Subject: Robot that can use our lifts

Hello,

We run deliveries and inspection rounds in several office buildings, and our present robots stay on one floor. The landlords won't let us touch the lifts. We need an indoor wheeled robot with an arm that calls the lift, rides in it and presses the buttons as a person would. We expect to take 20 a year. Price matters, but this is a middle-priced machine, not a cheap one.

The smallest lifts have doors 800 mm wide and a car 1,100 mm wide by 1,400 mm deep. The robot must be able to turn round inside. A car can stop up to 20 mm above or below the landing. Buttons are 20 to 35 mm across, sit 950 to 1,250 mm above the floor on front or side walls, and need up to 8 N. The robot has to find them itself and see whether the doors are open.

It should travel at 0.7 m/s or more and run three hours on a charge at 200 W on average. Our chargers and spares are 24 V. We also want to fit small tools of our own to the arm, up to 0.5 kg, on the standard face ISO 9409-1-31.5-4-M5.

People will stand next to it in the car. It must stop for them, with a protective stop to performance level d, and have an emergency stop that anyone can reach. A sideways push of 100 N at 850 mm height must not tip it over. Keep it under 75 kg, so that two of us can load it into a van.

One technician should be able to change the battery and reach the fuses without taking the robot apart.

Regards,
Facilities robotics

---

## What the lift asks for

The car sets the plan size, the sill sets the running gear and the button panel sets the arm. x runs right, y forward from the rear panel, z up.

- **Sill.** Castors stand at y 95 and 645, the drive axle at y 345. Front castors 20 mm up lift the body 20 × 250/550 = 9 mm at the axle. The drive wheel then climbs 11 mm further, so it needs 11 mm of travel each way, or about 12 mm with the castors' trail.
- **Buttons.** A level finger puts the wrist at button height. With the shoulder at 846 mm, a 1,250 mm button lies 404 mm above it.
- **Push.** 100 N at 850 mm is 85 N·m.

| Choice | Taken | Alternative | Why it loses |
|---|---|---|---|
| Kind of arm | six axes | upright slide with a straight pusher arm | the whole robot must square up to each wall in a tight car |
| Drive axle | y 345 | at the rear castors, y 95 | turning circle 2√(225² + 700²) = 1,470 mm |
| Drive wheels | sprung arms | fixed between four castors | castors lift them off at a sill |
| Arm wiring | one bus, a drive board per joint | leads from the base | five motors' leads, 15 power cores, through the base joint |
| Panels | cut and folded sheet | moulded shells | tooling spread over 20 robots a year |

## Staying on the floor over a 20 mm step

Each wheel hangs on a 180 mm swing arm with stops at −6° and 4.5°: 19 mm down, 14 mm up. The pivot is only 45 mm above the floor, so reverse thrust takes 45/180, a quarter of itself, off the tyre.

The spring gives about 2.75 N/mm × 48 mm = 132 N, or 132 × 238/180 = 175 N at the tyre. The drive's own weight brings this to about 210 N.

The front castors carry about 157 N. On 50 mm radius, a 20 mm step needs 157 × 40/30 = 209 N. The tyres grip with 0.6 × 420 = 252 N, and the motors give 2 × 14/0.075 = 373 N at peak.

Two independent springs push up equally however the body leans. With 665 N of weight, 22 mm off centre, a castor would lift at (665 × 0.123 − 420 × 0.145)/0.85 = 25 N of side push. A hardened twist bar therefore ties the swing arms together, and the tyres prop the body.

## An arm that reaches without loading its motors

Upper arm 220 mm, elbow to wrist pitch 260 mm, wrist to fingertip 216 mm. At 1,250 mm the wrist still gets √(480² − 404²) = 259 mm forward of the shoulder; at 950 mm, 469 mm.

Two joint sizes serve six axes, each with a frameless motor, 100:1 strain wave gear and crossed roller bearing.

| Joint | Needs | Rated / peak |
|---|---|---|
| Base | 10 N × 0.8 m = 8 N·m | 20 / 40 |
| Shoulder | about 17 N·m at full reach with 0.5 kg (estimate) | 20 / 40 |
| Elbow | about 8 N·m (estimate) | 20 / 40 |
| Wrist roll | about 2.5 N·m (estimate) | 3 / 9 |
| Wrist pitch | about 1.7 N·m (estimate) | 3 / 9 |
| Tool roll | 0.5 kg at 13 mm = 0.06 N·m | 3 / 9 |

The large motor gives 0.42 × 100 = 42 N·m before losses; its reducer is rated at 24. The base bearing sees about 23 N·m of tilt: 2 × 23/0.042 = 1,100 N on the rollers, against 8.36 kN. The upper arm plate, 12 × 48 mm with a 28 mm slot, sees 17,000/3,690 = 5 MPa in bending. Strength doesn't set its thickness.

The large joints have power-off brakes. Each brake wheel slips at about 0.28 N·m, against 17/100 = 0.17 from the load, so it holds the arm. A stripped gear drops the arm, so the slip must stay between 20/100 = 0.2, the joint's rated torque, and 40/100 = 0.4 N·m, its peak. A 150 N clutch spring would slip at 0.7 and let 0.7 × 100 = 70 N·m reach the gear in a sudden stop, or 100 if the lining grips well. The 60 N spring gives 0.7 × 60/150 = 0.28, and 0.2 to 0.4 as the lining's grip varies. That just fills the limits, so the slip is to be tested. At 0.2 the brake has only (0.2 − 0.17) × 100 = 3 N·m, besides the gear's friction, to stop a loaded arm that is sinking when the power fails, and nothing once the touch-sensitive covers take the shoulder to its 20 N·m. The arm could then run on into someone, so each clutch must be shimmed to a measured slip near 0.28 N·m, which leaves 28 − 20 = 8 N·m, and the arm's run-on measured with the covers' weight on it.

## Pressing, not punching

The fingertip, 11 mm across for buttons of 20 mm and more, slides 5 mm on a spring of about 1.36 N/mm, fitted 2.2 mm short: 3 N at first touch, 9.8 N at full stroke. The plunger then lands on a stop, so the load cell behind the spring never takes a collision.

## Pieces and processes at 20 a year

Nothing here pays for a mould.

| Pieces | Material | Process and what it asks |
|---|---|---|
| Posts, rails, mast | aluminium 6063-T6 profile | sawn, ends tapped; screws enter square |
| Base plate, shelf, deck, panels | aluminium 5052-H32, 2 to 6 mm | laser-cut, few folds, powder-coated |
| Arm plate, links, swing arms | aluminium 6061-T6, 8 to 12 mm | laser-cut; seats and mating edges machined, holes drilled |
| Joint housings, hubs, flanges | aluminium 6061-T6 | turned in two set-ups |
| Arm covers, head, shroud | PA12 | nylon powder printing; most covers split to close round the arm |
| Axles | steel C45 | turned, journals ground |
| Twist bar | 42CrMo4 | bent soft, hardened |
| Battery tray, strap | stainless 304 | cut or bent, no coating |
| Seam trims, lid frame | ABS | sawn or laser-cut |

Bought: gear motors, castors, battery, reducers, joint motors, bearings, cameras, scanners, computer and safety relay.

## Seeing, stopping and wiring

A mast carries the depth camera, side camera and router. A deck camera watches the buttons, and a wrist camera guides the finger.

A PL d scanner under the bow, four contact edges and the stop button feed a safety relay with no computer between. None of these guards people from the arm: touch-sensitive covers on it must feed the relay too, with the cowl slimmed to suit. The relay's four edge inputs are taken, so the covers must be wired in series with one of the edges. The drives brake at once; contactors cut wheels and arm 0.5 s later. Braking at 1.6 m/s² shifts 68 × 1.6 × 0.396/0.55 = 78 N off the rear castors, which carry about 88 N with the arm parked. So the robot drives only with the arm parked.

The arm's 24 V and CAN cores pack to 3.8 mm and pass through a 5.2 mm way in every joint. The touch-sensitive covers add two cores to these six; eight pack to 3.8 × 3.3/3 = 4.2 mm, which fits, but how they take the twist is to be tested. The mast's two cables go through a sealed spout with a drain hose.

## Building and opening it

Frame onto base plate, then castors, wheel units, twist bar, scanners and side skirts. The shelf is wired on the bench and lowered in with the mast. Joints are built as cartridges, then the arm goes together from base to finger. Hood, deck, head, lid, battery and rear skirt follow.

For service, three loosened screws let the lid slide off aft, with the stop button's contact block unclipped, and expose fuses and computer. That block is self-monitoring: unclipped, it opens the stop circuit, so the robot can't run with it off. The battery slides out aft once the rear skirt and two stops are off.

## Verdict against the brief

| Target | Verdict |
|---|---|
| 800 mm doors | met: about 640 mm wide with the arm parked |
| Turn in an 1,100 mm car | fits on paper only: about 1,086 mm, 7 mm a side with the axle centred, so to be tested; the arm's cowl sets it, the body alone needs 1,006 |
| 20 mm sill | travel met; crossing to be tested |
| Buttons, 950 to 1,250 mm, 8 N | force met, 9.8 N, and both heights within reach; whether the arm's moment limit leaves that reach on its own side, a clear path to every wall of the small car, and finding buttons and doors, to be tested |
| 0.7 m/s | met: π × 0.15 × 100/60 = 0.79 m/s |
| Three hours at 200 W, 24 V | met with a new pack: 24 × 30 = 720 Wh for 600 Wh; worn below 600/720 = 83% it must be changed. Whether the buyer's chargers suit LiFePO4, the 15 A fuse and the socket's pilot contact is to be asked |
| 0.5 kg, ISO face | face met; 0.5 kg, with its centre no further out than the fingertip, stays open until the touch-sensitive covers are weighed: the shoulder has about 20 − 17 = 3 N·m left for them |
| Stop to PL d, reachable button | chosen for it, to be validated; not met for the arm, nor close in beside the bow, nor in reverse: from the 0.3 m/s allowed there it stops in 0.3²/(2 × 1.6) = 28 mm once it brakes, and the edges are only 10 mm deep, so they must be deeper or that speed lower. The one button is on the rear lid, 0.69 m up; reach from the front, past arm and mast, isn't shown, so try it or add a second at the bow |
| 100 N side push | about 120 N estimated toward the arm's side with the arm parked, and 105 N with it out there at its moment limit; to be tested |
| Under 75 kg | planned at 60 kg; the pieces add up nearer 68; weigh the first |
| One-person service | fuses met; battery to be tried, as its four screws are driven from below, about 125 mm off the floor |
| Middle price | not costed; needs quotes for 20 a year before release |

Weak spots, open until tests bear out what is named against each:

- Creeping up 20 mm needs friction of about 0.9, or the tread keying on the edge. So the robot takes it at 0.2 m/s.
- The suspension has no damper, so it creeps down steps.
- At full reach the rear castors keep only about 28 N, and 28 × 0.55/0.85 = 18 N of push from behind lifts them; with the arm parked, 88 × 0.55/0.85 = 57 N does. To go right over its front castors, which trail to 0.26 m ahead of the axle, the robot needs about (28 × 0.55 + 420 × 0.26)/0.85 = 147 N, less a little for the lean. Toward the arm's side it needs less: fully stretched out there, the arm would take up to 23/0.85 = 27 N off the 120 and leave 93 N. So the arm controller stops the arm where its moment about the base axis, toward that side, comes to 13 N·m, with tool and covers counted: 120 − 13/0.85 = 105 N. If the push test fails, the base needs ballast at the rear left.
- The wrist joints have no brakes and can sag without power. Their boards short the motor windings when it fails, so that the hand sinks slowly; its fall is to be timed, and if it could hurt someone, these joints need brakes too.
- The three small scanners at tail and flanks are not safety-rated, and each front post hides a narrow strip close in. A contact edge along each side of the bow, in series with the side skirt's, must cover it; the way of its lead to the relay is still to be worked out.

The model that follows doesn't have the arm's touch-sensitive covers, the slimmer cowl or the bow's contact edges yet. They hold up its release, and so do the tests listed here. Next:

1. Draw the stop parts for arm and bow; settle edge depth and reversing speed; weigh the arm's covers.
2. Measure and shim the clutch's slip, which may spread as wide as the limits set for it, and the arm's run-on.
3. Push-test the robot with the arm at its moment limit.
4. Time the hand's fall without power.

design.py (build123d, millimetres) builds the pieces and their assembly, and ends with product, the parts list, where each made piece names the folder of its shop programs. Its other words: bodies: what moves as one, the first standing still; joins: how the copies of a body hold; joints: a tree, each at 0 in the pose drawn; stops: copies that meet at the end of a range; couples: gears, screws, belts and cables; rolls: how it runs on the floor; springs: their two ends; cables: drawn only; order: each copy with the way it comes from, and how far; show: about six seconds of the product at work; along: threaded on before the wire is fixed; yearly: how many are made in a year; spec: the ratings, loads, sizes and flows of such a product; drives: what moves each axis; tools: tool points with their payload. Part 1 of 6:

FILE: design.py
"""Lift-riding service robot: a wheeled base, a camera mast and a six-axis arm that presses the buttons.

x runs to the right, y forward from the rear panel, z up from the floor.
"""
import math
from collections import defaultdict, namedtuple
from contextlib import contextmanager
from functools import cache
from types import SimpleNamespace

from build123d import *


def both(*points):
    """The points and their mirror images on the left side."""
    return [(side * p[0], *p[1:]) for p in points for side in (1, -1)]


def polar(r, angle):
    return r * math.cos(math.radians(angle)), r * math.sin(math.radians(angle))


def ring(d, count, start=0):
    """A bolt circle."""
    return [polar(d / 2, start + 360 / count * k) for k in range(count)]


def grid(x, y, wide, long):
    """The corners of a rectangle about x, y."""
    return [(x + i * wide / 2, y + j * long / 2) for i in (-1, 1) for j in (-1, 1)]


def level(points, z):
    return [(x, y, z) for x, y in points]


# Fits and threads
FIT = 0.04  # play of a pilot, taken off the shaft
BOND = 0.05  # glue gap of a round seat
PRESS, JOURNAL = 0.02, 0.01  # a dowel hole is reamed so much under size, a bearing journal ground so much over (m5)
NIP = 0.1  # gap left beside a bearing ring, so that the screws clamp the ring
PITCH = {2: 0.4, 2.5: 0.45, 3: 0.5, 4: 0.7, 5: 0.8, 6: 1, 8: 1.25, 10: 1.5}
CLEAR = {2: 2.4, 2.5: 2.9, 3: 3.4, 4: 4.5, 5: 5.5, 6: 6.6, 8: 9}
UP, DOWN, RIGHT, LEFT, FORE, AFT = (0, 0, 1), (0, 0, -1), (1, 0, 0), (-1, 0, 0), (0, 1, 0), (0, -1, 0)

# Panels
HALF = 225  # half the body's width
PANEL = 2
INSIDE = HALF - PANEL
SEAM = 5
SKIRT_LOW, SKIRT_TOP, SKIRT_FRONT = 48, 234, 455
SKIRT_SEAM, SKIRT_SEAM_AT = (2, 140), (430, 150)  # the upright seam near a side skirt's front edge is a slit
HOOD_LOW, HOOD_FRONT = SKIRT_TOP + SEAM, 281
SIDE_REAR, SIDE_LOW = HOOD_FRONT + SEAM, 427
OPENING = 362  # rear edge of the scanner opening
WALL_Y, NOSE_Y = 443, 795  # outer faces of the front wall and the bow
BOW_LOW, BOW_CHIN, BOW_HEEL, BOW_TOE = 230, 308, 538, 728
SLOPE, LID_Z = 43, 587  # the lid's angle, and its height over the rear panel
LID_LIP, LID_FRAME, LID_FRAME_W = 7, 6, 20
LID_PLAY = 1.5  # the lid hangs from the deck and lies on the hood's slope; it clears all else by this, and its screws have as much play in their slots
STOP_AT = 150  # the stop button's place up the lid
STOP_PLATE, STOP_PLATE_T, STOP_PCD, STOP_COLLAR = 92, 3, 78, 46
PANEL_HOLE = 22.3  # IEC 60947-5-1 mounting hole
BRACKET, BRACKET_T, BRACKET_HOLE = 30, 4, 18  # angle bonded behind the panels
WALL_UNITS, WALL_UNIT_Z = {"reset": 55, "release": 90, "isolator": 160, "charge": 205}, 560  # on the hood's left side, out of the arm's reach

# Frame of 30 x 30 profile with 8 mm slots
PROFILE, SLOT, SLOT_LIP, SLOT_ROOM, SLOT_DEPTH, CORE = 30, 8.2, 2.2, 16.5, 9, 6.8
EDGE, POST_X = 220, 205
BASE_Z, BASE_T, BASE_NOSE, BASE_WAIST = 128, 6, (205, 700), 165
SHELF_Z, SHELF_T, SHELF_FRONT = 430, 4, 440
DECK_Z, DECK_T, DECK_REAR = 833, 5, 268
ARM_PLATE_Z, ARM_PLATE_T, ARM_PLATE_REAR = 588, 10, 405
BASE_TOP, SHELF_TOP, DECK_TOP, ARM_PLATE_TOP = BASE_Z + BASE_T, SHELF_Z + SHELF_T, DECK_Z + DECK_T, ARM_PLATE_Z + ARM_PLATE_T
REAR_Y, MAIN_Y = 20, 345
MAIN_FACE = MAIN_Y + PROFILE / 2
FRONT_CASTOR = (160, 645)  # the arm's front posts stand right over these castors
REAR_POSTS, MAIN_POSTS, ARM_POSTS = both((POST_X, REAR_Y)), both((POST_X, MAIN_Y)), both((120, 425), FRONT_CASTOR)
ARCH_T, ARCH_SIDE, ARCH_RISE, ARCH_FOOT, ARCH_SCREW = 5, 64, 40, 92, 82  # each main post stands on an arch over its drive wheel
MAIN_FOOT = BASE_TOP + ARCH_RISE + ARCH_T
ARCH_SCREWS = both((POST_X, MAIN_Y - ARCH_SCREW), (POST_X, MAIN_Y + ARCH_SCREW))
SIDE_RAIL_Z, CROSS_RAIL_Z = SHELF_Z - PROFILE / 2, 380
RAIL_SCREWS = both((POST_X, 70), (POST_X, 290))
BULKHEAD_T, BULKHEAD_SCREWS = 3, both((POST_X, 270), (POST_X, 395))
LEG_D, LEG_GAP, LEG_FLOOR = 24, 26, 28  # anti-tip legs: they clear a lift car that stands 20 off level (EN 81-20)
BRACKET_X = INSIDE - BRACKET_HOLE
REAR_SKIRT_X, HOOD_REAR_X, LEDGE_X, BOW_X, WALL_LOW_X, WALL_TOP_X = 140, 100, 60, 60, 60, 130  # places of the brackets
SKIRT_YS, HOOD_YS, SIDE_SHELF_Y, SIDE_DECK_YS, SIDE_PLATE_YS = (110, 440), (120, 245), 422, (310, 390), (520, 690)
LID_SCREWS = [(x, 274.5) for x in (-POST_X, 65, POST_X)]

# Running gear
CASTORS, CASTOR_HOLES, CASTOR_TRAIL, CASTOR_D = both((130, 95), FRONT_CASTOR), (60, 80), 38, 100
AXLE_Y, WHEEL_D, TYRE_W, RIM_D = MAIN_Y, 150, 40, 130  # the drive wheels stand beside the centre of mass
AXLE_Z, WHEEL_NOTCH = WHEEL_D / 2, (168, 72)
TREAD_BLOCKS, TREAD_GROOVE = 36, (3, 5)  # two staggered rows of blocks, which key on a sill's edge; depth and width of the grooves
SWING_X, SWING_T, SWING_REACH = 140, 12, 180
SWING_RANGE = (-6, 4.5)
PIVOT_Z = 45  # low, so that reverse thrust takes only a quarter of itself off the tyres
SWING_TANG, SWING_EYE = 58, 17  # the spring's place behind the axle, and the metal round the pivot's middle
STOP_PIN, STOP_SLEEVE, STOP_PIN_AT = (8, 40), 14, (507, 90)  # a hanging arm's ear lands on a polyurethane sleeve
BUFFER, BUFFER_STUD, BUFFER_Y = (25, 15), 10, 400  # a rising arm lands on a rubber buffer
SPRING_D, SPRING_WIRE, SPRING_FITTED, SPRING_FREE, SPRING_COILS = 30, 2.8, 68, 116, 11  # with the drive's own weight 210 N at the tyre, and 5 N more for each mm of rise
PIVOT_Y, PIVOT_D, PIVOT_FACE, PIVOT_END = AXLE_Y + SWING_REACH, 15, 138, 168  # one shaft through both blocks carries both swing arms
PIVOT_PLAY = 0.5  # room at each end of a pivot bush, so that neither the end screws nor the twist bar can clamp a swing arm
BLOCK_T, BLOCK_Y, BLOCK_LOW = 28, (497, 547), 30
BLOCK_SCREWS = both((PIVOT_FACE - BLOCK_T / 2, 508), (PIVOT_FACE - BLOCK_T / 2, 536))
TWIST_T, TWIST_W, TWIST_R, TWIST_Y, TWIST_Z = 5, 30, 10, (420, 493), 57  # the twist bar ties the arms together, so that the tyres prop the body against a side push
TWIST_BOLTS = (432, 465)
SPRING_SEATS, SPRING_GUIDE, SPRING_GUIDE_L = both((SWING_X + SWING_T / 2, AXLE_Y - SWING_TANG)), 24, 10
MOTOR_D, MOTOR_L, MOTOR_PILOT, MOTOR_SCREWS = 60, 132, 32, ring(52, 4, 45)
AXLE_D, AXLE_BEARINGS, WEB, HUB_END, KEY_Z = 15, 30, 59, 75, 67  # along the axle from the gear motor's face
AXLE_PLAY = 0.25  # end room of the axle bearings, so that their housing seats on the swing arm

# Battery and electrics
BATTERY, BATTERY_Y, TRAY_T, STRAP_T, STRAP_W, STRAP_FOOT = (180, 280, 95), 175, 1, 2, 40, 118  # the pack lies flat, and slides out aft when the rear skirt is off
BATTERY_REAR = BATTERY_Y - BATTERY[1] / 2
BATTERY_STOPS = both((60, BATTERY_REAR - BRACKET_HOLE))
STRAP_SCREWS, STRAP_PADS, STRAP_PAD = both((106, BATTERY_Y)), both((60, BATTERY_Y)), (30, STRAP_W, 2)  # 3 mm foam, drawn as squeezed
BASE_GLANDS, SHELF_GLANDS = [*both((30, AXLE_Y + 60)), *both((130, 245)), (-130, 215), (-60, AXLE_Y + 60)], both((165, 262))
LIDARS = {"tail": (0, 33, 0), "right": (193, 210, 90), "left": (-193, 210, -90)}  # x, y and turn: they hang upside down and look out under the skirts
LIDAR_S, LIDAR_SCREWS, LIDAR_MOUNT, MOUNT_PITCH, MOUNT_WALL = 56, both((20, 0)), (56, 30, 48), 70, 3
NOSE_SCANNER, NOSE_SCANNER_Y, NOSE_SCANNER_SCREWS = (100, 100, 80), 700, both((30, -18))  # the safety scanner, under the bow
TOE_HALF, TOE_Y, TOE_LOW = 180, (664, 745), 32  # a guard stands ahead of the front castors
SAFETY_EDGE, EDGE_PLUG = (12, 10), (5, 8)  # height and depth of the rubber contact edges, and the plug behind each
SAFETY_EDGES = {"Rear": (-EDGE, EDGE, 36), "Side": (5, 335, 250), "Toe": (-TOE_HALF, TOE_HALF, -60)}  # where each begins and ends, and where its plug sits
SKIRT_EDGE_Z, TOE_EDGE_Z = SKIRT_LOW + SAFETY_EDGE[0] / 2, TOE_LOW + SAFETY_EDGE[0] / 2
DIN_Y, DIN_L, DIN_SCREWS, DIN_GAP, DIN_POLE = 85, 380, 170, 2, 9  # EN 60715 rail 35 x 7.5
DIN_SLIM = (18, 80, 60)
DIN_UNITS = {"Converter 19 V": (52, 90, 55), "Converter 12 V": (35, 90, 55), "Converter 5 V": (35, 90, 55), "Safety relay": (63, 99, 112),
             "Charge relay": DIN_SLIM, "Charge fuse": DIN_SLIM, "Contactor": (45, 78, 86), "Arm fuse": DIN_SLIM, "Main fuse": DIN_SLIM}
DIN_NAMES = ["Converter 19 V", "Converter 12 V", "Converter 5 V", "Safety relay", "Charge relay", "Charge fuse", "Contactor", "Contactor", "Arm fuse", "Main fuse"]
DIN_WIDTHS = [DIN_UNITS[name][0] + DIN_GAP for name in DIN_NAMES]
DIN_ROW = [(name, sum(DIN_WIDTHS[:k]) + (DIN_WIDTHS[k] - sum(DIN_WIDTHS)) / 2) for k, name in enumerate(DIN_NAMES)]
SHELF_UNITS = {"Computer": ((-80, 200), (116, 112, 54)), "Wheel driver": ((-105, 322), (120, 70, 35)),
               "Arm controller": ((100, 310), (100, 60, 35)), "Inertial unit": ((10, 245), (36, 36, 14))}
UNIT_EAR = 6
POWER_BOARD_AT, POWER_BOARD, POWER_BOARD_HOLES, POWER_BOARD_LIFT, BOARD_T = (100, 190), (100, 80), (92, 72), 8, 1.6
FANS, FAN_S, FAN_T, FAN_PITCH, FAN_GUARD_T = both((48, 397)), 80, 25, 71.5, 1

# Mast, head and deck
MAST_W, MAST_D, MAST_Y, MAST_TOP, MAST_SLOT_X = 60, 80, 315, 1335, 15
MAST_REAR, MAST_FRONT, MAST_PORTS = MAST_Y - MAST_D / 2, MAST_Y + MAST_D / 2, grid(0, 0, 30, 50)
CLAMP, CLAMP_FEET = (90, 30, 40), 35
TOP_PLATE, TOP_PLATE_Z, TOP_PLATE_SCREWS = (84, 95, 5), 1208, both((MAST_SLOT_X, 10), (MAST_SLOT_X, 85))
GRIP_AT, GRIP_SCREW_X, CLIP_ZS = 27, 30, (915, 1075)
HEAD_W, HEAD_REAR, HEAD_FRONT, HEAD_LOW, HEAD_TOP, HEAD_WALL, NECK_LOW = 110, 232, 418, 1340, 1430, 3, 1305
HEAD_FLOOR, HEAD_LID_Z = HEAD_LOW + HEAD_WALL, HEAD_TOP - HEAD_WALL
HEAD_SCREWS, ROUTER_SCREWS = both((47, HEAD_REAR + 8), (47, HEAD_FRONT - 8)), both((25, 325))
JACKS = [(22 * (k - 1.5), 246) for k in range(4)]
DEPTH_CAMERA, DEPTH_CAMERA_SCREWS = (84, 25, 25), both((22, HEAD_FRONT - HEAD_WALL - 12.5))
SIDE_CAMERA, SIDE_CAMERA_AT = (44, 22), (360, 1364)
HEAD_GLAND, HEAD_GLAND_D = (37, 1372), 10  # one cable loops into the head's rear
HEAD_HOOD, HEAD_HOOD_X = (30, 12, 42), 10  # the other goes in from below, under a hood
HEAD_SLEEVE, WASHER = 11, (16, 8.4, 1.6)  # steel sleeves under the washers take the squeeze of the mast's screws
HEAD_VENT, HEAD_VENT_AT, HEAD_RIDGE, HEAD_RIDGE_Y = (32, 5), (335, 1397), (60, 8, 2), 322
RIM_Y, RIM_H, RIM_T = 280, 18, 3
SPOUT, SPOUT_D, SPOUT_ZS = (-78, 212), 36, (755, 807)
SPOUT_SEAL, SPOUT_SEAL_L, SPOUT_CABLES, SPOUT_DRAIN = 24, 12, both((5.4, 0)), (0, -6.5)  # the spout is sealed round its two cables and a drain hose
SHROUD_RIM, SHROUD_TOP, SHROUD_FEET = [(-22, 234), (-40, 305), (-220, 305), (-156, 243)], 885, [(-100, 315), (-145, 315)]
LID_NOTCH, NOTCH_FLARE, APRON_LAP = (-135, -45), (316, 356), 6  # the lid's notch is open to the front, and widens between these places up the slope; the shroud's apron shuts it from below
WEDGE_X, WEDGE_W, WEDGE = 167, 50, [(335, 0), (425, 0), (452, 52), (440, 74), (335, 24)]
WEDGE_SCREWS, WEDGE_GLAND = [(WEDGE_X, 347), (WEDGE_X, 366)], (WEDGE_X, 388)
SPEAKER, SPEAKER_AT, SPEAKER_TURN, SPEAKER_PITCH = (24, 80, 36), (84, 392), -22, 56
CAMERA_D, CAMERA_L = 14, 24

# Joint cartridges: z = 0 is the circular spline's seat and the motor lies toward +z
LARGE = SimpleNamespace(
    name="Large", od=72, can=56, flange=80, face=-47, plate=12, rated=20, peak=40, speed=90,
    spline=60, spline_w=6.5, spline_pcd=54, spline_n=12, spline_m=3, spline_screw=12, teeth=43.2, cup_room=46,
    cup_face=-21.4, boss=27.2, boss_t=3.6, boss_bore=11, boss_pcd=19, boss_m=3, boss_screw=12, washer=2, hub=22, hub_l=5, set_screw=(3, 5),
    bearing=(30, 55, 10), rollers=42.1, roller=3.8, bearing_top=-24.5, relief=48, seal=(37, 47), cap_pcd=63,
    stator=50, winding=4, gap_d=35, gap=0.6, rotor_bore=26, slots=18, poles=20, lead_r=21,
    nose=11.6, split=13, seat=16, web=18, stack=23, stack_l=14, can_end=52, keepers=both((33, 0)),
    link_holes=ring(66, 8, 22.5), link_m=3, flange_holes=ring(21, 6), flange_screw=(4, 16), recess=4.5)
SMALL = SimpleNamespace(
    name="Small", od=54, can=44, flange=58, face=-38, plate=8, rated=3, peak=9, speed=120,
    spline=40, spline_w=5, spline_pcd=35, spline_n=6, spline_m=2.5, spline_screw=10, teeth=27.9, cup_room=30,
    cup_face=-17.2, boss=17.5, boss_t=2.4, boss_bore=8, boss_pcd=12.5, boss_m=2, boss_screw=8, washer=1, hub=18, hub_l=4, set_screw=(2, 3),
    bearing=(25, 41, 8), rollers=32.7, roller=3, bearing_top=-19.5, relief=34, seal=(30, 37), cap_pcd=46.5,
    stator=40, winding=3.6, gap_d=25.5, gap=0.4, rotor_bore=17, slots=12, poles=14, lead_r=16.5,
    nose=9, split=10.5, seat=13, web=15.5, stack=20, stack_l=8, can_end=39, keepers=both((24.3, 0)),
    link_holes=ring(49, 6, 30), link_m=2.5, flange_holes=[polar(9.3, a) for a in (60, 120, 240, 300)], flange_screw=(3, 20), recess=0)
RATIO, SEAL_W = 100, 4
CAN_RELIEF = (1, 1.5)  # depth and width of the groove where the link plate seats
MAGNET, MAGNET_HUB_L, MAGNET_HUB_GRIP, MAGNET_SCREW_Z = (12, 8, 3), 10, 7, 4.8  # the output's magnet is the only one near the board
MAGNET_SCREWS, LINER_HOLE, LINER_BITE = (0, 180), 1.8, 0.3  # the tips of the hub's set screws seat so deep in two holes of the liner
CODE_WHEEL = (20, 0.5, 15, 1.6)  # the rotor is read by light: disc and hub, diameter and height of each
ROTOR_BEARING, LINER_BEARING, AXLE_BEARING = (15, 24, 5, 17.9), (6, 10, 3, 7), (15, 35, 11, 21.4)  # 6802, MR106 and 6202, all sealed: bore, outside, width, inner ring
PRELOAD_WASHER = (23.5, 19, 0.8)  # a wave washer under the gear-side bearing holds the rotor against the end shield: outside, bore, fitted height; drawn as a plain ring
ROTOR_SEAL, LINER_SEAL = (15, 21, 3), (6, 10, 2)  # they shut the grease in, outside and inside the rotor shaft: bore, outside, width
for size in (LARGE, SMALL):
    size.plug_top = size.spline_w - 0.3
    size.rotor_end = -size.hub_l - LINER_SEAL[2]
    size.washer_seat = size.web - ROTOR_BEARING[2] - PRELOAD_WASHER[2]
    size.rotor_seal = size.washer_seat - ROTOR_SEAL[2] - 0.2
    size.bearing_low = size.bearing_top - size.bearing[2]
    size.cap_face = size.bearing_low - SEAL_W
    size.hub_end = size.bearing_low + 1.2
    size.pilot_end = size.hub_end - NIP
    size.bush = size.pilot_end - size.face - size.recess
    size.middle = size.seat + size.plate / 2
    size.shield_top = size.can_end + 1.5
    size.shield_screws = size.can_end - 3.5
    size.board = size.shield_top + 5
    size.code_wheel = size.board - 4
    size.rotor_top = size.code_wheel + CODE_WHEEL[3] + CODE_WHEEL[1]  # flush with the code wheel, clear of the parts under the board
    size.magnet = size.board + BOARD_T + 1
    size.liner_end = size.magnet + MAGNET_HUB_GRIP
ROTOR_D, ROTOR_BORE = 12, 7.5  # the wave generators are ordered with their hubs inside the cup, bored to 12
LINER_D, CABLE_WAY = 6, 5.2  # the bus's six cores pack to 3.8, and fill 36% of the way through liner and bushes
BUSH_SEAT, BUSH_PRESS, LEAD_HOLE, LEAD_WAY, SHIELD_SPIGOT = 9, 0.06, 5, 4, 6
JOINT_BOARD, BOARD_POSTS, SHIELD_ANGLES, LEAD_ANGLE = 43, ring(35, 3, 60), (30, 150, 270), 240
CAP_ANGLES = (90, 210, 330)  # the wrist cap's screws lie between the end shield's own
BRAKE_T, BRAKE_R, BRAKE_SEAT, BRAKE_PIN, BRAKE_STROKE = 2, 18, 17, polar(17, 120), 2.2  # the spokes turn inside the motor's lead
CLUTCH_D, CLUTCH_SPRING, CLUTCH_SHIM, COLLAR_SEAT = 24, 2.5, 0.5, 16
LINING = (23, 17.5, 1)  # 60 N on the dry lining and the shim: the brake wheel slips at 0.28 N m (0.2 to 0.4); the loaded arm takes 0.17, the joint's rating 0.2, its peak 0.4
CLUTCH_Z = LARGE.stack + LARGE.stack_l + 2
BRAKE_Z = CLUTCH_Z + CLUTCH_SPRING + CLUTCH_SHIM
COLLAR_Z, SOLENOID_Z = BRAKE_Z + BRAKE_T + LINING[2], BRAKE_Z + BRAKE_T + 1
OUTPUT_PILOT, OUTPUT_HOLES, OUTPUT_DOWEL = 36, ring(44, 6, 30), polar(22, 60)  # the large flange's face
PLATE_SCREWS, COVER_Z = both((20.5, 0)), -13  # the small flange's face, and the radial screws of its housing
BUTT_DOWELS, BUTT_DOWEL = both((12, 0)), (3, 10)  # they locate a link plate's milled edge
TOOL_BOSS, TOOL_RECESS, TOOL_PCD, TOOL_PIN = (40, 8), (20, 4), 31.5, (5, 10)  # ISO 9409-1-31.5-4-M5
TOOL_BUSH = SMALL.bush + TOOL_BOSS[1] - 1
TOOL_HOLES, TOOL_DOWEL = ring(TOOL_PCD, 4, 45), (TOOL_PCD / 2, 0)
DUST_T = 2.5

# Arm
BASE_AXIS = (143, 747)
SHOULDER_OUT, SHOULDER_Z = 100, 846
UPPER_ARM, UPPER_ANGLE, FOREARM, WRIST_REACH, HAND_REACH, HAND_TILT = 220, 223, 168, 92, 35, 19
HUB_L, HUB_FLOOR, HUB_RIM, EYE_R = 51, 6, 7, 37  # link hubs and the eyes of the link plates
FOOT_D, FOOT_T, FOOT_GROOVE, FOOT_TONGUE, FOOT_SCREWS = 76, 10, 2, 11, both((27, 0))
FOOT_Z = ARM_PLATE_TOP + LARGE.seat - LARGE.face
SHOULDER_RISE = SHOULDER_Z - (FOOT_Z + FOOT_T - FOOT_GROOVE)
COWL = [(0, -350, 30), (62, -305, 26), (64, -240, 24), (62, -170, 22), (70, -108, 18), (100, -66, 14), (138, -38, 10), (152, 2, 10),
        (134, 40, 10), (92, 54, 11), (40, 36, 18), (-15, -6, 26), (-60, -70, 30), (-76, -150, 30), (-76, -240, 30), (-66, -305, 30)]  # out from the base axis, up from the shoulder, rounding
COWL_HALF, COWL_GAP, COVER_WALL = 60, 5, 2.5
COWL_WEB, COWL_RIB = [(150, -5), (150, -124, 6), (58, -176), (58, -60), (120, -5)], (7, 5)  # a web under the shoulder, and the upright rib on its edge
COWL_SCREWS = [(-24, 30), (26, 45), (-2, 96), (48, 158)]
UPPER_R, UPPER_WAIST, UPPER_LOW, UPPER_TOP, BARREL_R = 46, 38, 8, 82, 41
UPPER_SCREWS = grid(UPPER_ARM / 2, 0, 96, 28)
ELBOW_FLAT, ELBOW_DOME, ELBOW_NECK, ELBOW_WAY, PLUG_RIM, PLUG_L = 46, 38, 66, 7.8, 2, 14
TUBE_D, TUBE_WALL, TUBE_SCREWS = 58, 2, ELBOW_FLAT + 8
COVER_ANGLES, TUBE_ANGLES = range(0, 360, 90), range(20, 360, 90)  # the covers' screws, and under the covers the tube's own
TUBE_START, TUBE_END = ELBOW_FLAT + PLUG_RIM, FOREARM + SMALL.face - SMALL.cap_face - DUST_T
WRIST_R, WRIST_WALL, WRIST_TOP, WRIST_BAND, WRIST_PLATE_W = 29.5, 2.4, 69, 13, 50
WRIST_TIE = (16, 57)  # screw that draws the hand link's covers together
POD = [(2, 24), (2, 30), (22, 58), (34, 58), (78, 34), (78, 24)]  # along the hand from the pitch axis, out from its axis
POD_SIDES, POD_CAMERA, GLAND_Z = (-28, 7), (-16, -45), 52
ADAPTER_D, ADAPTER_L, ADAPTER_BORE, ADAPTER_FLOOR, ADAPTER_SCREWS = 46, 44, 41, TOOL_BOSS[1] + 5, 38
HAND = [(46, 38, 38), (60, 36, 36), (74, 38, 36), (86, 54, 38), (98, 60, 40), (110, 56, 36), (117, 44, 27), (120, 28, 14)]  # height, width, depth
FINGER_X, FINGER_D, FINGER_ROOT, FINGER_SEAT, FINGER_END, FINGERTIP = -13, 13, 128, 112, 148, 161
STROKE, PLUNGER_D, FINGER_SPRING = 5, 5, SimpleNamespace(d=7, wire=0.7, coils=7, fitted=16, free=18.2)
LOAD_CELL, CELL_BUTTON, SEAT_T = (10, 4), (3, 0.5), 1.5  # the spring stands on a seat that touches only the load cell's button
CELL_TOP = FINGER_SEAT - SEAT_T
STOP_FOOT, STOP_FLANGE, FINGER_BORE = CELL_TOP, 2, 10  # the plunger lands on a stop; the load cell bears only the spring, 10 N at most

# ---------------------------------------------------------------- features

Drilled = namedtuple("Drilled", "at along d depth blind tap tap_depth countersink ream flat")
HOLE_TABLE, SECTIONS = [], []  # the drilled holes and the turned sections of the pieces built so far, for the shop's programs
LOW = (Align.CENTER, Align.CENTER, Align.MIN)
HIGH = (Align.CENTER, Align.CENTER, Align.MAX)


def outline(corners, plane=Plane.XY):
    """A sketch through the corners (x, y); a third number rounds that corner."""
    with BuildSketch(plane) as sketch:
        Polygon(*[c[:2] for c in corners], align=None)
        for x, y, *radius in corners:
            if radius:
                fillet(sketch.vertices().sort_by_distance((x, y, 0))[0], radius[0])
    return sketch.sketch


def mirrored(right):
    """The corners of an outline that is the same on both sides, from those of its right side."""
    return [*right, *[(-c[0], *c[1:]) for c in reversed(right)]]


def half_section(corners):
    """The section of a turned piece through the corners (r, z); a third number chamfers that corner."""
    points = []
    for k, (r, z, *edge) in enumerate(corners):
        here, neighbours = Vector(r, z), (corners[k - 1], corners[(k + 1) % len(corners)])
        points += [here + (Vector(*n[:2]) - here).normalized() * edge[0] for n in neighbours] if edge else [here]
    SECTIONS.append([(round(p.X, 4), round(p.Y, 4)) for p in points])
    return outline(SECTIONS[-1], Plane.XZ)


def folded(corners, t, radius=0):
    """Side view of a folded sheet: one face runs through the corners (y, z), the other lies t to their left; the inside radius is t, if none is given."""
    points, r = [Vector(*c) for c in corners], radius or t
    ways = [(b - a).normalized() for a, b in zip(points, points[1:])]
    sides = [Vector(-w.Y, w.X) for w in ways]
    near, far = [corners[0]], [tuple(points[0] + sides[0] * t)[:2]]
    for k in range(1, len(ways)):
        radii = (r + t, r) if ways[k - 1].cross(ways[k]).Z > 0 else (r, r + t)
        mitre = points[k] + (sides[k - 1] + sides[k]) * (t / (1 + sides[k - 1].dot(sides[k])))
        near.append((*corners[k], radii[0]))
        far.append((mitre.X, mitre.Y, radii[1]))
    return outline([*near, corners[-1], tuple(points[-1] + sides[-1] * t)[:2], *far[::-1]], Plane.YZ)


def hole_cutter(hole):
    r, wide = hole.d / 2, (hole.tap or hole.d) / 2
    mouth = [(hole.countersink / 2, 0), (wide, hole.countersink / 2 - wide)] if hole.countersink else [(wide, 0)]
    wall = [(wide, hole.tap_depth), (r, hole.tap_depth), (r, hole.depth)] if 0 < hole.tap_depth < hole.depth else [(wide, hole.depth)]
    point = hole.depth + (0.3 * hole.d if hole.blind and not hole.flat else 0)
    section = Face(Wire.make_polygon([(x, 0, z) for x, z in [(0, 0), *mouth, *wall, (0, point)]]))
    return Plane(hole.at, z_dir=hole.along) * Solid.revolve(section, 360, Axis.Z)


def drill(points, along, d, depth, blind=False, countersink=0, ream=False, flat=False, tap=0, tap_depth=0):
    """Drills the piece in hand; with no direction, toward its z axis."""
    ways = [along or tuple(Vector(-p[0], -p[1], 0).normalized()) for p in points]
    holes = [Drilled(p, way, d, depth, blind, tap, tap_depth, countersink, ream, flat) for p, way in zip(points, ways)]
    HOLE_TABLE.extend(holes)
    add([hole_cutter(hole) for hole in holes], mode=Mode.SUBTRACT)


def tap(points, along, m, depth, blind=False):
    """Taps a metric coarse thread; a blind one is drilled three pitches deeper."""
    drill(points, along, round(m - PITCH[m], 2), depth + 3 * PITCH[m] * blind, blind, tap=m, tap_depth=depth)


def sink(points, along, m, depth, below=0.0):
    """A clearance hole, countersunk for an ISO 10642 head that lies so far below the face."""
    drill(points, along, CLEAR[m], depth, countersink=round(2.24 * m + 2 * below, 2))


def around(r, angles, z):
    return [(*polar(r, a), z) for a in angles]


def cut_circles(points, d):
    """Round openings in the sketch in hand."""
    with Locations(*points):
        Circle(d / 2, mode=Mode.SUBTRACT)


def frame(origin, z, x=None):
    return Plane(origin, x_dir=x, z_dir=z).location


# ---------------------------------------------------------------- frame

def slot_corners(x, face, turn):
    """An 8 mm T-slot at x in a face that looks toward -y, turned about the profile's middle."""
    left = [(-SLOT / 2, 0), (-SLOT / 2, SLOT_LIP), (-SLOT_ROOM / 2, SLOT_LIP), (-SLOT_ROOM / 2, 5), (4 - SLOT_ROOM / 2, SLOT_DEPTH)]
    corners = [Vector(x + u, v - face).rotate(Axis.Z, turn) for u, v in mirrored(left)]
    return [(round(c.X, 3), round(c.Y, 3)) for c in corners]


def profile_corners():
    half = PROFILE / 2
    ends = [(half, -half, 2), (half, half, 2), (-half, half, 2), (-half, -half, 2)]
    return [c for k, end in enumerate(ends) for c in (*slot_corners(0, half, 90 * k), end)]


def mast_corners():
    x, y = MAST_W / 2, MAST_D / 2
    slots = [[*slot_corners(-MAST_SLOT_X, y, turn), *slot_corners(MAST_SLOT_X, y, turn)] for turn in (0, 180)]
    return [*slots[0], (x, -y, 2), (x, y, 2), *slots[1], (-x, y, 2), (-x, -y, 2)]


MAST_QUARTER = [(27.5, 29), (22, 29), (22, 22), (18, 18.5), (12, 18.5), (8, 22), (8, 29), (4.5, 33), (4.5, 37.5)]
MAST_HOLLOW = mirrored([*[(x, -y) for x, y in reversed(MAST_QUARTER)], *MAST_QUARTER])


def profile(length, foot=None):
    """A length of profile, tapped at both ends. A post (foot: the height that it stands at) is counterbored from both sides for the rails' screws."""
    with BuildPart() as bar:
        extrude(outline(profile_corners()), length)
        Cylinder(CORE / 2, length, align=LOW, mode=Mode.SUBTRACT)
        for z, along in ((0, UP), (length, DOWN)):
            drill([(0, 0, z)], along, CORE, 20, tap=8, tap_depth=18)
        for z, angles in ((SIDE_RAIL_Z - foot, (90, 270)), (CROSS_RAIL_Z - foot, (0, 180))) if foot else ():
            drill(around(PROFILE / 2, angles, z), None, 14, SLOT_DEPTH, blind=True, flat=True)
            drill(around(PROFILE / 2, angles[:1], z), None, CLEAR[8], PROFILE)
    return bar.part


def make_rear_post():
    return profile(SHELF_Z - BASE_TOP, BASE_TOP)


def make_main_post():
    return profile(DECK_Z - MAIN_FOOT, MAIN_FOOT)


def make_arm_post():
    return profile(ARM_PLATE_Z - BASE_TOP)


def make_side_rail():
    return profile(MAIN_Y - REAR_Y - PROFILE)


def make_cross_rail():
    return profile(2 * POST_X - PROFILE)


def make_mast():
    length = MAST_TOP - SHELF_TOP
    with BuildPart() as mast:
        extrude(outline(mast_corners()), length)
        extrude(outline(MAST_HOLLOW), length, mode=Mode.SUBTRACT)
        with Locations(*MAST_PORTS):
            Cylinder(CORE / 2, length, align=LOW, mode=Mode.SUBTRACT)
        for z, along in ((0, UP), (length, DOWN)):
            drill(level(MAST_PORTS, z), along, CORE, 20, tap=8, tap_depth=18)
    return mast.part


def castor_bolts():
    return [p for x, y in CASTORS for p in grid(x, y, *CASTOR_HOLES)]


def mount_screws():
    return [(x + u, y + v) for x, y, turn in LIDARS.values() for u, v in ring(MOUNT_PITCH, 2, turn)]


def nose_scanner_screws():
    return [(x, NOSE_SCANNER_Y + y) for x, y in NOSE_SCANNER_SCREWS]


def toe_guard_bolts():
    return [(x, y) for x, y in castor_bolts() if y > TOE_Y[0] and abs(x) < TOE_HALF]


def make_base_plate():
    (notch, half), (nose_x, nose_y), rear = WHEEL_NOTCH, BASE_NOSE, REAR_Y - PROFILE / 2
    corners = mirrored([(EDGE, rear), (EDGE, AXLE_Y - half), (notch, AXLE_Y - half, 3), (notch, AXLE_Y + half, 3), (EDGE, AXLE_Y + half), (EDGE, SKIRT_FRONT, 3),
                        (BASE_WAIST, SKIRT_FRONT + 45, 20), (BASE_WAIST, FRONT_CASTOR[1] - 100, 20), (nose_x, FRONT_CASTOR[1] - 55, 20), (nose_x, nose_y, 12)])
    brackets = both((REAR_SKIRT_X, PANEL + BRACKET_HOLE), (LEDGE_X, SKIRT_FRONT + BRACKET_HOLE), *[(BRACKET_X, y) for y in SKIRT_YS])
    with BuildPart() as plate:
        with BuildSketch():
            add(outline(corners))
            cut_circles(REAR_POSTS + ARM_POSTS[:2] + castor_bolts(), CLEAR[8])
            cut_circles(BLOCK_SCREWS, CLEAR[6])
            cut_circles(BASE_GLANDS, 16)
        extrude(amount=BASE_T)
        tap(level(brackets + mount_screws(), BASE_T), DOWN, 4, BASE_T)
        tap(level(STRAP_SCREWS + [(x, BUFFER_Y) for x, _ in SPRING_SEATS], BASE_T), DOWN, 6, BASE_T)
        drill(level(SPRING_SEATS, BASE_T), DOWN, SPRING_GUIDE, BASE_T, ream=True)
        drill(level(nose_scanner_screws(), BASE_T), DOWN, CLEAR[5], BASE_T)
        drill(level(BATTERY_STOPS, BASE_T), DOWN, CLEAR[4], BASE_T)
        sink(level(ARCH_SCREWS, 0), UP, 6, BASE_T)
        sink(level(ARM_POSTS[2:], 0), UP, 8, BASE_T)
    return plate.part


ARCH_FOLD = [(-ARCH_FOOT, 0), (-ARCH_SIDE, 0), (-ARCH_SIDE, ARCH_RISE), (ARCH_SIDE, ARCH_RISE), (ARCH_SIDE, 0), (ARCH_FOOT, 0)]


def make_wheel_arch():
    with BuildPart() as arch:
        extrude(folded(ARCH_FOLD, ARCH_T), PROFILE / 2, both=True)
        drill([(0, 0, ARCH_RISE + ARCH_T)], DOWN, CLEAR[8], ARCH_T)
        tap([(0, side * ARCH_SCREW, 0) for side in (1, -1)], UP, 6, ARCH_T)
    return arch.part


def make_scanner_mount():
    wide, deep, high = LIDAR_MOUNT
    with BuildPart() as mount:
        with BuildSketch():
            RectangleRounded(wide, deep, 8)
            RectangleRounded(28, deep - 6, 5, mode=Mode.SUBTRACT)
            cut_circles(LIDAR_SCREWS, CLEAR[3])
        extrude(amount=high)
        with BuildSketch(Plane.XY.offset(high)):
            RectangleRounded(MOUNT_PITCH + 14, 16, 5)
            cut_circles(ring(MOUNT_PITCH, 2), CLEAR[4])
        extrude(amount=-MOUNT_WALL)
        with Locations(*level(LIDAR_SCREWS, MOUNT_WALL)):
            Cylinder(4, high, align=LOW, mode=Mode.SUBTRACT)
    return mount.part


TOE_FOLD = [(TOE_Y[0], BASE_TOP), (TOE_Y[1], BASE_TOP), (TOE_Y[1], TOE_LOW)]


def make_toe_guard():
    with BuildPart() as guard:
        extrude(folded(TOE_FOLD, PANEL), TOE_HALF, both=True)
        with BuildSketch(Plane.XY.offset(BASE_TOP)):
            for points, m in ((toe_guard_bolts(), 8), (nose_scanner_screws(), 5)):
                with Locations(*points):
                    Circle(CLEAR[m] / 2)
        extrude(amount=PANEL, mode=Mode.SUBTRACT)
        with BuildSketch(Plane.XZ.offset(-TOE_Y[1])):
            with Locations((SAFETY_EDGES["Toe"][2], TOE_EDGE_Z)):
                Circle(CLEAR[EDGE_PLUG[0]] / 2)
        extrude(amount=-PANEL, mode=Mode.SUBTRACT)
    return guard.part


def unit_screws(name):
    (x, y), (wide, _, _) = SHELF_UNITS[name]
    return [(x + side * (wide / 2 + UNIT_EAR), y) for side in (1, -1)]


def fan_screws():
    return [p for x, y in FANS for p in grid(x, y, FAN_PITCH, FAN_PITCH)]


def make_shelf():
    brackets = both((HOOD_REAR_X, PANEL + BRACKET_HOLE), *[(BRACKET_X, y) for y in (*HOOD_YS, SIDE_SHELF_Y)])
    units = [p for name in SHELF_UNITS for p in unit_screws(name)] + both((DIN_SCREWS, DIN_Y)) + fan_screws()
    with BuildPart() as shelf:
        with BuildSketch():
            add(outline(mirrored([(EDGE, REAR_Y - PROFILE / 2), (EDGE, SHELF_FRONT)])))
            with Locations(*MAIN_POSTS, *ARM_POSTS[:2]):
                Rectangle(PROFILE + 1, PROFILE + 1, mode=Mode.SUBTRACT)
            cut_circles(REAR_POSTS + [(x, MAST_Y + y) for x, y in MAST_PORTS], CLEAR[8])
            cut_circles(RAIL_SCREWS, CLEAR[4])
            cut_circles(SHELF_GLANDS, 30)
            for x, y in FANS:
                for k in range(-3, 4):  # finger guard
                    with Locations((x, y + 10 * k)):
                        SlotOverall(2 * math.sqrt(37**2 - (10 * k) ** 2), 6, mode=Mode.SUBTRACT)
        extrude(amount=SHELF_T)
        tap(level(brackets + units, SHELF_T), DOWN, 4, SHELF_T)
        tap(level(grid(*POWER_BOARD_AT, *POWER_BOARD_HOLES), SHELF_T), DOWN, 3, SHELF_T)
    return shelf.part


def speaker_screws():
    x, y = polar(SPEAKER_PITCH / 2, 90 + SPEAKER_TURN)
    return [(SPEAKER_AT[0] + side * x, SPEAKER_AT[1] + side * y) for side in (1, -1)]


def clamp_screws():
    return both((CLAMP_FEET, MAST_FRONT + CLAMP[1] / 2))


def make_deck():
    notch = MAST_W / 2 + 0.5
    corners = mirrored([(notch, MAST_FRONT + 0.5), (notch, DECK_REAR), (HALF, DECK_REAR), (HALF, WALL_Y)])
    brackets = both((WALL_TOP_X, WALL_Y - PANEL - BRACKET_HOLE), *[(BRACKET_X, y) for y in SIDE_DECK_YS])
    with BuildPart() as deck:
        with BuildSketch():
            add(outline(corners))
            cut_circles(MAIN_POSTS, CLEAR[8])
            cut_circles(clamp_screws(), CLEAR[6])
            cut_circles([WEDGE_GLAND, SPEAKER_AT], 10)
            with Locations(*[(x, DECK_REAR) for x, _ in LID_SCREWS]):  # open slots: the lid slides out with its screws only loosened
                SlotCenterToCenter(2 * (LID_SCREWS[0][1] + LID_PLAY - DECK_REAR), CLEAR[4], rotation=90, mode=Mode.SUBTRACT)
        extrude(amount=DECK_T)
        drill(level(brackets + speaker_screws(), DECK_T), DOWN, CLEAR[4], DECK_T)
        drill(level(WEDGE_SCREWS, DECK_T), DOWN, CLEAR[3], DECK_T)
        tap(level(SHROUD_FEET, DECK_T), DOWN, 4, DECK_T)
    return deck.part


def make_arm_plate():
    brackets = both((BOW_X, NOSE_Y - PANEL - BRACKET_HOLE), *[(BRACKET_X, y) for y in SIDE_PLATE_YS])
    x, y = BASE_AXIS
    with BuildPart() as plate:
        with BuildSketch():
            add(outline(mirrored([(INSIDE, ARM_PLATE_REAR), (INSIDE, NOSE_Y)])))
            cut_circles([BASE_AXIS], LARGE.can)
        extrude(amount=ARM_PLATE_T)
        sink(level(ARM_POSTS, ARM_PLATE_T), DOWN, 8, ARM_PLATE_T)
        drill(level(brackets, ARM_PLATE_T), DOWN, CLEAR[4], ARM_PLATE_T)
        drill([(x + u, y + v, ARM_PLATE_T) for u, v in LARGE.link_holes], DOWN, CLEAR[3], ARM_PLATE_T)
        tap(level(both((WALL_LOW_X, WALL_Y - PANEL - BRACKET_HOLE)), ARM_PLATE_T), DOWN, 4, ARM_PLATE_T)
    return plate.part


def make_anti_tip_leg():
    """The rear post's screw lies sunk in it."""
    r, length, bore = LEG_D / 2, BASE_Z - LEG_GAP, CLEAR[8] / 2
    with BuildPart() as leg:
        revolve(half_section([(7, 0), (r, 0, 3), (r, length, 0.5), (bore, length, 0.3), (bore, length - LEG_FLOOR), (7, length - LEG_FLOOR)]), Axis.Z)
    return leg.part


def angle_section(wide, high, t):
    return outline([(0, 0), (wide, 0), (wide, t), (t, t), (t, high), (0, high)], Plane.XZ)


def make_plain_bracket():
    with BuildPart() as bracket:
        extrude(angle_section(BRACKET, BRACKET, BRACKET_T), BRACKET / 2, both=True)
        drill([(BRACKET_HOLE, 0, 0)], UP, CLEAR[4], BRACKET_T)
    return bracket.part


def make_tapped_bracket():
    with BuildPart() as bracket:
        extrude(angle_section(BRACKET, BRACKET, BRACKET_T), BRACKET / 2, both=True)
        tap([(BRACKET_HOLE, 0, 0)], UP, 4, BRACKET_T)
    return bracket.part


TRAY_END = BATTERY[1] / 2 + TRAY_T + 0.5
TRAY_FOLD = [(-BATTERY[1] / 2, 0), (TRAY_END, 0), (TRAY_END, 12)]
STRAP_SIDE, STRAP_TOP = BATTERY[0] / 2 + 1, BATTERY[2] + STRAP_PAD[2]
STRAP_FOLD = [(-STRAP_FOOT, 0), (-STRAP_SIDE, 0), (-STRAP_SIDE, STRAP_TOP), (STRAP_SIDE, STRAP_TOP), (STRAP_SIDE, 0), (STRAP_FOOT, 0)]


def make_battery_tray():
    with BuildPart() as tray:
        extrude(folded(TRAY_FOLD, TRAY_T), STRAP_SIDE, both=True)
        with BuildSketch():
            RectangleRounded(2 * STRAP_FOOT, STRAP_W, 4)
            cut_circles([(x, 0) for x, _ in STRAP_SCREWS], CLEAR[6])
        extrude(amount=TRAY_T)
    return tray.part


def make_battery_strap():
    with BuildPart() as strap:
        extrude(folded(STRAP_FOLD, STRAP_T), STRAP_W / 2, both=True)
        drill([(0, x, 0) for x, _ in STRAP_SCREWS], UP, CLEAR[6], STRAP_T)
    return strap.part


# ---------------------------------------------------------------- panels

RISE = math.tan(math.radians(SLOPE))
HOOD_TOP = LID_Z - (PANEL + LID_FRAME) / math.cos(math.radians(SLOPE))  # at the rear panel
LID_KNEE = (DECK_Z - LID_Z) / RISE
LID_LENGTH = math.hypot(LID_KNEE, DECK_Z - LID_Z)
LID = Plane((0, 0, LID_Z), x_dir=RIGHT, z_dir=(0, *polar(1, SLOPE + 90)))  # the lid's outer face; y runs up the slope
HOOD_FOLD = [(-HALF, HOOD_FRONT), (-HALF, 0), (HALF, 0), (HALF, HOOD_FRONT)]
LID_SPOUT = SPOUT[1] / math.cos(math.radians(SLOPE)) - RISE * PANEL / 2  # the spout's place up the slope
LID_FOLD = [(SIDE_REAR - LID_PLAY - 0.5, DECK_Z), (LID_KNEE, DECK_Z), (-polar(LID_LIP, SLOPE)[0], LID_Z - polar(LID_LIP, SLOPE)[1])]
BOW_FOLD = [(446, 398), (BOW_HEEL, BOW_LOW), (BOW_TOE, BOW_LOW), (NOSE_Y, BOW_CHIN), (NOSE_Y, ARM_PLATE_Z)]
LEDGE_FOLD = [(SKIRT_FRONT, BASE_TOP), (SKIRT_FRONT, HOOD_LOW), (MAIN_FACE + BULKHEAD_T, HOOD_LOW)]
TRIM = [(0, 0), (SEAM, 0), (SEAM, PANEL), (12, PANEL), (12, 3.5), (0, 3.5)]  # its tongue is bonded behind a panel
TRIM_DEPTH = TRIM[-1][1]
LEDGE_GLAND, LEDGE_GLAND_D = (0, 160), 16

CHIN = Plane((0, (BOW_TOE + NOSE_Y) / 2, (BOW_LOW + BOW_CHIN) / 2), x_dir=RIGHT, z_dir=(0, BOW_CHIN - BOW_LOW, BOW_TOE - NOSE_Y))  # the floor camera looks out here


def make_rear_skirt():
    with BuildPart() as skirt:
        with BuildSketch():
            add(outline(mirrored([(HALF, SKIRT_LOW), (HALF, SKIRT_TOP)])))
            cut_circles([(SAFETY_EDGES["Rear"][2], SKIRT_EDGE_Z)], CLEAR[EDGE_PLUG[0]])
        extrude(amount=PANEL)
    return skirt.part


def make_side_skirt():
    corners = [(PANEL, SKIRT_LOW), (SKIRT_FRONT, SKIRT_LOW), (SKIRT_FRONT, SKIRT_TOP), (OPENING, SKIRT_TOP),
               (OPENING, SIDE_LOW - SEAM), (SIDE_REAR, SIDE_LOW - SEAM), (SIDE_REAR, SKIRT_TOP), (PANEL, SKIRT_TOP)]
    with BuildPart() as skirt:
        with BuildSketch():
            add(outline(corners))
            cut_circles([(SAFETY_EDGES["Side"][2], SKIRT_EDGE_Z)], CLEAR[EDGE_PLUG[0]])
            with Locations(SKIRT_SEAM_AT):
                SlotOverall(SKIRT_SEAM[1], SKIRT_SEAM[0], rotation=90, mode=Mode.SUBTRACT)
        extrude(amount=PANEL)
    return skirt.part


def make_side_panel():
    corners = [(SIDE_REAR, SIDE_LOW), (430, SIDE_LOW), *BOW_FOLD[1:4], (NOSE_Y, ARM_PLATE_TOP),
               (WALL_Y, ARM_PLATE_TOP), (WALL_Y, DECK_Z), (SIDE_REAR, DECK_Z)]
    with BuildPart() as panel:
        extrude(outline(corners), PANEL)
    return panel.part


def make_hood():
    """x is the height, z runs forward from the rear wall."""
    top, tangent = DECK_Z - PANEL - LID_PLAY, 2 * PANEL
    side = [(HOOD_LOW, 0), (HOOD_TOP, 0), (HOOD_TOP, tangent), (HOOD_TOP, tangent + 1), (HOOD_TOP + (tangent + 1) * RISE, tangent + 1),
            (top, (top - HOOD_TOP) / RISE), (top, HOOD_FRONT), (HOOD_LOW, HOOD_FRONT)]
    with BuildPart() as hood:
        extrude(folded(HOOD_FOLD, PANEL), top)
        extrude(outline(side, Plane.XZ), HALF, both=True, mode=Mode.INTERSECT)
        with BuildSketch(Plane.XZ.offset(HALF)):
            with Locations(*[(WALL_UNIT_Z, y) for y in WALL_UNITS.values()]):
                Circle(PANEL_HOLE / 2)
        extrude(amount=-PANEL, mode=Mode.SUBTRACT)
    return hood.part


def notch_corners(lap, end):
    """The lid's notch from the spout up to the place end on the slope, wider by lap on each side."""
    half, (low, high) = SPOUT_D / 2 + LID_PLAY + lap, (s - lap for s in NOTCH_FLARE)
    left, right = ([(SPOUT[0] + side * half, LID_SPOUT), (SPOUT[0] + side * half, low), (x + side * lap, high), (x + side * lap, end)] for side, x in zip((-1, 1), LID_NOTCH))
    return [*right, *left[::-1]]


def make_lid():
    lip = LID_FOLD[0][0] - LID_KNEE
    with BuildPart() as lid:
        extrude(folded(LID_FOLD, PANEL), HALF, both=True)
        with BuildSketch(LID):
            with Locations((0, STOP_AT)):
                Circle(25)
                with Locations(*ring(STOP_PCD, 4, 45)):
                    Circle(CLEAR[4] / 2)
            with Locations((SPOUT[0], LID_SPOUT)):
                SlotOverall(57, SPOUT_D + 2 * LID_PLAY, rotation=90)
            Polygon(*notch_corners(0, LID_LENGTH + lip), align=None)
        extrude(amount=-lip, mode=Mode.SUBTRACT)
        with BuildSketch(Plane.XY.offset(DECK_Z)):
            with Locations(*LID_SCREWS):
                Circle(5.4 / 2)  # shank of an M4 clinch nut
            with Locations((0, MAST_Y)):
                Rectangle(MAST_W + 2, MAST_D + 1 + 2 * LID_PLAY)
        extrude(amount=-PANEL, mode=Mode.SUBTRACT)
    return lid.part


def make_lid_frame():
    end, inner = LID_LENGTH - 2, HALF - LID_FRAME_W
    with BuildPart() as strip:
        extrude(outline(mirrored([(HALF, -LID_LIP), (HALF, end), (inner, end), (inner, LID_FRAME_W - LID_LIP, 5)])), LID_FRAME)
    return strip.part


def make_stop_plate():
    with BuildPart() as plate:
        with BuildSketch():
            Circle(STOP_PLATE / 2)
            cut_circles([(0, 0)], PANEL_HOLE)
            cut_circles(ring(STOP_PCD, 4, 45), CLEAR[4])
        extrude(amount=STOP_PLATE_T)
    return plate.part


def make_bow():
    with BuildPart() as bow:
        extrude(folded(BOW_FOLD, PANEL), INSIDE, both=True)
        with Locations(*level(ARM_POSTS[2:], BOW_LOW)):
            Box(PROFILE + 1, PROFILE + 1, PANEL, align=LOW, mode=Mode.SUBTRACT)
        with BuildSketch(CHIN):
            Circle(CAMERA_D / 2 - 1)
        extrude(amount=-PANEL, mode=Mode.SUBTRACT)
    return bow.part


def make_camera_holder():
    """Bonded behind the bow's chin."""
    bore = CAMERA_D / 2 + 0.1
    with BuildPart() as holder:
        revolve(half_section([(bore, 0, 0.5), (18, 0), (18, -3), (bore + 2.5, -3), (bore + 2.5, -18), (bore, -18, 0.5)]), Axis.Z)
    return holder.part


def make_ledge():
    with BuildPart() as ledge:
        extrude(folded(LEDGE_FOLD, PANEL), HALF - TRIM_DEPTH - 0.5, both=True)
        with BuildSketch(Plane.XY.offset(HOOD_LOW)):
            with Locations(*ARM_POSTS[:2]):
                Rectangle(PROFILE + 1, PROFILE + 1)
        extrude(amount=-PANEL, mode=Mode.SUBTRACT)
        with BuildSketch(Plane.XZ.offset(-SKIRT_FRONT)):
            with Locations(LEDGE_GLAND):
                Circle(LEDGE_GLAND_D / 2)
        extrude(amount=PANEL, mode=Mode.SUBTRACT)
    return ledge.part


def make_bulkhead():
    with BuildPart() as bulkhead:
        with BuildSketch():
            add(outline(mirrored([(EDGE, HOOD_LOW), (EDGE, SHELF_Z - 2)])))
            cut_circles(BULKHEAD_SCREWS, CLEAR[4])
        extrude(amount=BULKHEAD_T)
    return bulkhead.part


def make_front_wall():
    with BuildPart() as wall:
        with BuildSketch():
            add(outline(mirrored([(INSIDE, ARM_PLATE_TOP), (INSIDE, DECK_Z)])))
            with Locations((60, 770)), GridLocations(90, 12, 2, 5):  # air outlet
                SlotOverall(76, 5, mode=Mode.SUBTRACT)
        extrude(amount=PANEL)
    return wall.part


def trim(length):
    with BuildPart() as strip:
        extrude(outline(TRIM), length / 2, both=True)
    return strip.part


SEAMS = {"Rear seam": (-INSIDE, INSIDE), "Side seam": (TRIM_DEPTH, SIDE_REAR), "Upright seam": (HOOD_LOW, DECK_Z - PANEL - LID_PLAY),
         "Short seam": (SIDE_REAR, OPENING), "Ledge seam": (OPENING, SKIRT_FRONT)}  # where each begins and ends


def seam_length(name):
    return SEAMS[name][1] - SEAMS[name][0]


def make_rear_seam():
    return trim(seam_length("Rear seam"))


def make_side_seam():
    return trim(seam_length("Side seam"))


def make_upright_seam():
    return trim(seam_length("Upright seam"))


def make_short_seam():
    return trim(seam_length("Short seam"))


def make_ledge_seam():
    return trim(seam_length("Ledge seam"))


def rim(hand):
    """x runs inward from the body's side; hand is the way that y points."""
    with BuildPart() as angle:
        extrude(angle_section(BRACKET, RIM_H, RIM_T), WALL_Y - RIM_Y, dir=(0, hand, 0))
        drill([(HALF - POST_X, hand * (MAIN_Y - RIM_Y), 0)], UP, CLEAR[8], RIM_T)
        drill([(HALF - BRACKET_X, hand * (y - RIM_Y), 0) for y in SIDE_DECK_YS], UP, CLEAR[4], RIM_T)
    return angle.part


def make_right_rim():
    return rim(-1)


def make_left_rim():
    return rim(1)


# ---------------------------------------------------------------- mast fittings, head and deck fittings

def make_mast_clamp():
    wide, deep, high = CLAMP
    with BuildPart() as block:
        Box(wide, deep, high, align=(Align.CENTER, Align.MIN, Align.MIN))
        faces = both((MAST_SLOT_X, deep, high / 2))
        drill(faces, AFT, 8, 6, blind=True, flat=True)
        drill(faces, AFT, CLEAR[4], deep)
        tap(both((CLAMP_FEET, deep / 2, 0)), UP, 6, 14, blind=True)
    return block.part


def make_top_plate():
    wide, high, t = TOP_PLATE
    with BuildPart() as plate:
        extrude(outline(mirrored([(wide / 2, 0, 3), (wide / 2, high, 3)])), t)
        drill(level(TOP_PLATE_SCREWS, t), DOWN, CLEAR[4], t)
        tap(both((GRIP_SCREW_X, GRIP_AT, t)), DOWN, 4, t)
    return plate.part


def make_cable_grip():
    with BuildPart() as grip:
        Box(2 * GRIP_SCREW_X + 14, 14, 8, align=LOW)
        fillet(grip.edges().filter_by(Axis.Z), 3)
        Box(11, 14, 4.5, align=LOW, mode=Mode.SUBTRACT)  # squeezes the two 5 mm cables
        with Locations(*both((GRIP_SCREW_X, 0))):
            Cylinder(CLEAR[4] / 2, 8, align=LOW, mode=Mode.SUBTRACT)
    return grip.part


def make_cable_clip():
    side = [(-8, 0), (-5.5, 0), (-5.5, 5.5), (5.5, 5.5), (5.5, 0), (MAST_SLOT_X + 7, 0), (MAST_SLOT_X + 7, 3), (8, 3), (8, 8, 2), (-8, 8, 2)]
    with BuildPart() as clip:
        extrude(outline(side, Plane.XZ), 7, both=True)
        with Locations((MAST_SLOT_X, 0)):
            Cylinder(CLEAR[4] / 2, 3, align=LOW, mode=Mode.SUBTRACT)
    return clip.part


def head_plan(inset, z):
    return outline(mirrored([(HEAD_W / 2 - inset, HEAD_REAR + inset, 8 - inset), (HEAD_W / 2 - inset, HEAD_FRONT - inset, 8 - inset)]), Plane.XY.offset(z))


def make_head():
    with BuildPart() as head:
        extrude(head_plan(0, HEAD_LOW), HEAD_LID_Z - HEAD_LOW)
        fillet(head.edges().group_by(Axis.Z)[0], 2.5)
        extrude(head_plan(HEAD_WALL, HEAD_FLOOR), HEAD_TOP - HEAD_LOW, mode=Mode.SUBTRACT)
        with BuildSketch(Plane((0, MAST_Y, NECK_LOW))):  # socket for the mast
            RectangleRounded(MAST_W + 9, MAST_D + 9, 6)
        extrude(amount=HEAD_LOW - NECK_LOW)
        with Locations((0, MAST_Y, MAST_TOP)):
            Box(MAST_W + 0.6, MAST_D + 0.6, MAST_TOP - NECK_LOW, align=HIGH, mode=Mode.SUBTRACT)
            with Locations(*MAST_PORTS):
                Cylinder(HEAD_SLEEVE / 2, HEAD_FLOOR - MAST_TOP, align=LOW, mode=Mode.SUBTRACT)
        with Locations(*level(HEAD_SCREWS, HEAD_LID_Z)):  # corner bosses
            Cylinder(5.5, 16, align=HIGH)
            Cylinder(1.1, 12, align=HIGH, mode=Mode.SUBTRACT)
        with Locations(*level(DEPTH_CAMERA_SCREWS, HEAD_LOW)):
            Cylinder(CLEAR[3] / 2, HEAD_WALL, align=LOW, mode=Mode.SUBTRACT)
        with BuildSketch(Plane.XZ.offset(-HEAD_REAR)):
            with Locations(HEAD_GLAND):
                Circle(HEAD_GLAND_D / 2)
        extrude(amount=-HEAD_WALL, mode=Mode.SUBTRACT)
        wide, deep, high = HEAD_HOOD
        with Locations((HEAD_HOOD_X, HEAD_REAR - deep, HEAD_GLAND[1] - high / 2)):
            Box(wide, deep, high, align=(Align.CENTER, Align.MIN, Align.MIN))
            with Locations((0, 2, 0)):
                Box(wide - 4, deep + HEAD_WALL, high - 2, align=(Align.CENTER, Align.MIN, Align.MIN), mode=Mode.SUBTRACT)
        with BuildSketch(Plane.XZ.offset(-HEAD_FRONT)):  # the depth camera's window
            with Locations((0, HEAD_FLOOR + DEPTH_CAMERA[2] / 2)):
                SlotOverall(DEPTH_CAMERA[0] - 6, DEPTH_CAMERA[2] - 6)
        extrude(amount=HEAD_WALL, mode=Mode.SUBTRACT)
        with BuildSketch(Plane.YZ.offset(HEAD_W / 2)):
            with Locations(SIDE_CAMERA_AT):
                Circle(4)
                with Locations(*ring(28, 2)):
                    Circle(CLEAR[3] / 2)
            with Locations(HEAD_VENT_AT):
                SlotOverall(*HEAD_VENT)
        extrude(amount=-HEAD_WALL, mode=Mode.SUBTRACT)
    return head.part
